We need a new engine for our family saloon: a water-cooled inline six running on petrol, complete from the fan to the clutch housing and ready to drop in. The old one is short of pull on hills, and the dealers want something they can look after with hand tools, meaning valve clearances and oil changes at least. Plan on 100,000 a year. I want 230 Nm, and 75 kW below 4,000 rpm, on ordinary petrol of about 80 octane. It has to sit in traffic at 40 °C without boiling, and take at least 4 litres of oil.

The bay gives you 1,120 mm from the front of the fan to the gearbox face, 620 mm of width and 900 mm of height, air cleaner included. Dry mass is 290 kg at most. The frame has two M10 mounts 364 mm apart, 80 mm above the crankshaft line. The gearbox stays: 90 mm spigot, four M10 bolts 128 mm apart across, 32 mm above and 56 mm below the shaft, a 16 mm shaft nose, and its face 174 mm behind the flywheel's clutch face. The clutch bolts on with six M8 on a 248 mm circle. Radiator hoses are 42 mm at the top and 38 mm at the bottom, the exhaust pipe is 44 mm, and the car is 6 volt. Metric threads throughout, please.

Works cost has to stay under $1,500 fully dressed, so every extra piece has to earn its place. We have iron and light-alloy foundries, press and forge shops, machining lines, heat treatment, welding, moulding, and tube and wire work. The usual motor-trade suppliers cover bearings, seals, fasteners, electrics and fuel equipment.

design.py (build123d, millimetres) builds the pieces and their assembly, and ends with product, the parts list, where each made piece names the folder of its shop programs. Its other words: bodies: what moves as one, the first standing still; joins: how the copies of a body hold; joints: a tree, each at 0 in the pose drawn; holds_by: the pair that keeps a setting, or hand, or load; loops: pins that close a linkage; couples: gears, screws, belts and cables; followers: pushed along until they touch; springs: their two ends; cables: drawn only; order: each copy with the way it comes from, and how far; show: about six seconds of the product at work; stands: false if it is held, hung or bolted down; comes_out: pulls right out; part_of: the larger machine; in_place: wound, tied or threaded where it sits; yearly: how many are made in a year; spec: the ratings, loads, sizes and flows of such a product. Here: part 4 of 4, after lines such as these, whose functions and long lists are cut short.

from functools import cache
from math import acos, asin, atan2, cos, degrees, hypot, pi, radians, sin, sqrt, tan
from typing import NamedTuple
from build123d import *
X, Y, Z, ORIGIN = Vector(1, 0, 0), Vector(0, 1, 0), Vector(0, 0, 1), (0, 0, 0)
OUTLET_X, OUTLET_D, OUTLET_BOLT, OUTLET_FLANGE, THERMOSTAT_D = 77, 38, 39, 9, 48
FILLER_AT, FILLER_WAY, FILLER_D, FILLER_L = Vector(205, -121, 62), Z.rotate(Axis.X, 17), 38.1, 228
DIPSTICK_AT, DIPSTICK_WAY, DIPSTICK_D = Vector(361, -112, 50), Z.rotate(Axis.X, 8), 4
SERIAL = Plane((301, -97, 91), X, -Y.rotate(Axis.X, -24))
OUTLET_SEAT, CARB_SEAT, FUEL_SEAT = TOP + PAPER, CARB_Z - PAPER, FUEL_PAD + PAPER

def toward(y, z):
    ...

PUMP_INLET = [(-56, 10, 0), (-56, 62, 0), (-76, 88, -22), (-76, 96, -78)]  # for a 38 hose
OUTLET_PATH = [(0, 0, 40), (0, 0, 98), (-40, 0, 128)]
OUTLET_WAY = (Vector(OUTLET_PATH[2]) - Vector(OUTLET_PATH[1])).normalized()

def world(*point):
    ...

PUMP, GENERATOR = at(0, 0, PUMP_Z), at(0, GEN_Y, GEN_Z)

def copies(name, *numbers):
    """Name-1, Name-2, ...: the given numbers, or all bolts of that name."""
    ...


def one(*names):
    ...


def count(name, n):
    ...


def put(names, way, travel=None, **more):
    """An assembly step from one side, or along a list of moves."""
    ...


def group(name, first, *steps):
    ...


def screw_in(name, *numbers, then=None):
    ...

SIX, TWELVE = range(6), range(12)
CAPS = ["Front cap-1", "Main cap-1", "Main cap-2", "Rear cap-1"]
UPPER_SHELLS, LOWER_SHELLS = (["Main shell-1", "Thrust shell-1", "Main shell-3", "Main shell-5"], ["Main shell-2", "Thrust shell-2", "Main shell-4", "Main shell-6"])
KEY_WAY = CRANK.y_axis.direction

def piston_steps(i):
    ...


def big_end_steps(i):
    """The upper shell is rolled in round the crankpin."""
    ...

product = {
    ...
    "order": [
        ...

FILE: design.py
        *[step for i in SIX for step in piston_steps(i)],
        put(UPPER_SHELLS + ["Rear seal-1"], -Z, 50), put(one("Crankshaft"), -Z, 120),
        *[step for i in SIX for step in big_end_steps(i)],
        put(LOWER_SHELLS + ["Rear seal-2"], -Z, 110), put(count("Cap dowel", 8), -Z, 20), put(CAPS, -Z, 110), screw_in("Main bolt"), put(count("Long main bolt", 4), -Z, 82),
        put(one("Oil pump", "Oil pump spindle"), -Z, 120), put(count("Oil pump screw", 2), [Z * -21, X * 60]),
        put(count("Pan gasket", 2), -Z, 210), put(count("Pan end seal", 2), -Z, 90),
        group("pan", one("Oil pan"), put(one("Drain nut"), [X * -20, Z * 190]), put(one("Drain plug"), X, 20)), put(["@pan"], -Z, 210), screw_in("Pan bolt"),
        put(one("Front plate gasket"), -X, 130), put(one("Front plate"), -X, 130), put(one("Thrust plate", "Slinger"), -X, 100), screw_in("Thrust bolt"), put(count("Crank key", 2), KEY_WAY, 10), put(one("Cam key"), Y, 10),
        group("timing", one("Timing chain"), put(one("Crank sprocket", "Cam sprocket"), X, 40)), put(["@timing"], -X, 100), put(one("Cam nut"), -X, 20), put(one("Chain cover gasket"), -X, 100),
        group("cover", one("Chain cover"), put(one("Front seal"), X, 60)), put(["@cover"], -X, 100), screw_in("Cover bolt"),
        group("damper", one("Damper hub"), put(one("Damper rubber"), X, 60), put(one("Damper ring"), X, 60)), put(["@damper"], -X, 80), put(one("Damper washer"), -X, 20), screw_in("Damper bolt"),
        put(one("Pilot bush"), X, 30), group("flywheel", one("Flywheel"), put(one("Ring gear"), -X, 30)), put(["@flywheel"], X, 30), screw_in("Flywheel bolt"),
        put(count("Housing dowel", 2), X, 20), put(one("Clutch housing"), X, 60), screw_in("Housing bolt"), screw_in("Housing side bolt"), put(one("Clutch pan"), -Z, 130), screw_in("Clutch pan bolt"),
        put(one("Tappet cover gasket", "Manifold gasket"), Y, 30), put(one("Tappet cover"), Y, 30), screw_in("Tappet cover bolt"),
        put(one("Head gasket"), Z, 80), put(one("Head"), Z, 80), screw_in("Head bolt"), put(count("Spark plug", 6), Z, 45), put(one("Temperature sender"), -Y, 15),
        put(one("Outlet gasket"), Z, 30), put(one("Thermostat"), Z, 30), put(one("Water outlet"), Z, 30), screw_in("Outlet bolt"),
        group("spindle", one("Pump bearing", "Pump shaft"), put(one("Pump seal", "Pump seal seat"), X, 70), put(one("Impeller"), X, 30), put(one("Impeller pin"), Z, 50)),
        group("water pump", one("Water pump"), put(["@spindle"], X, 140)), put(one("Water pump gasket"), -X, 120),
        put(["@water pump"], -X, 120), put(one("Generator link"), -X, 120), screw_in("Pump bolt"), put(one("Fan pulley"), -X, 60),
        put(one("Generator bracket"), -Y, 130), screw_in("Bracket bolt"), put(one("Generator", "Generator pulley"), -Y, 120),
        screw_in("Generator bolt", 1, 3), screw_in("Generator bolt", 2), put(copies("Generator nut", 1, 3), X, 18), put(["Generator nut-2"], -X, 18),
        {"put": one("Fan belt"), "in_place": "wound"}, put(["Fan arm-1"], -X, 40), put(["Fan arm-2"], -X, 40), screw_in("Fan bolt"),
        put(one("Fuel pump gasket"), Y, 30), put(one("Fuel pump", "Fuel pump plunger"), Y, 60), screw_in("Fuel pump bolt"),
        put(one("Exhaust manifold"), Y, 120), put(one("Intake manifold"), Y, 120), put(count("Manifold screw", 7), Y, 100),
        put(one("Carburettor gasket"), Z, 30), put(one("Carburettor"), Z, 30), screw_in("Carburettor bolt", then=Y * 50), put(one("Cleaner stay"), Z, 30), screw_in("Stay bolt", 1), put(one("Air cleaner"), Z, 160), screw_in("Stay bolt", 2),
        put(one("Distributor", "Distributor spindle"), Z, 40), screw_in("Distributor bolt"),
        put(one("Starter"), [X * -35, Y * -130]), screw_in("Starter bolt", 1, then=Z * 60), screw_in("Starter bolt", 2, then=Y * -60),
        put(one("Serial plate"), SERIAL.z_dir, 20), put(count("Plate screw", 4), SERIAL.z_dir, 10),
        put(one("Union", "Elbow union"), -Y, 15), put(one("Return line"), Z, 15), put(one("Oil filter"), [Z * 12, Y * -100]), screw_in("Filter bolt"), put(one("Feed line"), -Y, 100),
        put(one("Coil plate"), -Y, 20), screw_in("Coil plate bolt"), put(one("Coil"), -Y, 20), put(count("Coil screw", 2), -Y, 15), put(count("Coil nut", 2), Y, 12),
        put(one("Filler tube"), FILLER_WAY, 35), group("filler cap", one("Filler cap"), put(one("Breather pad"), -FILLER_WAY, 45)), put(["@filler cap"], FILLER_WAY, 40),
        group("dipstick", one("Dipstick"), put(one("Dipstick collar"), -DIPSTICK_WAY, 210)), put(["@dipstick"], DIPSTICK_WAY, 200),
    ],
    "show": [{"move": {"crank": 1440}, "seconds": 6, "steady": True}],
    "stands": False,
    "part_of": "car",

    "spec": {
        "size": [1000, 560, 805], "grams": 260000, "volts": 6,
        "loads": [{"joint": "crank", "newton_metres": 260}],
        "flows": [{"of": "water", "bar": 0.5, "in": PUMP.position + PUMP_INLET[-1] - toward(8, -56) * 5, "out": world(OUTLET_X, 0, OUTLET_SEAT) + OUTLET_PATH[-1] - OUTLET_WAY * 5}],
    },
}
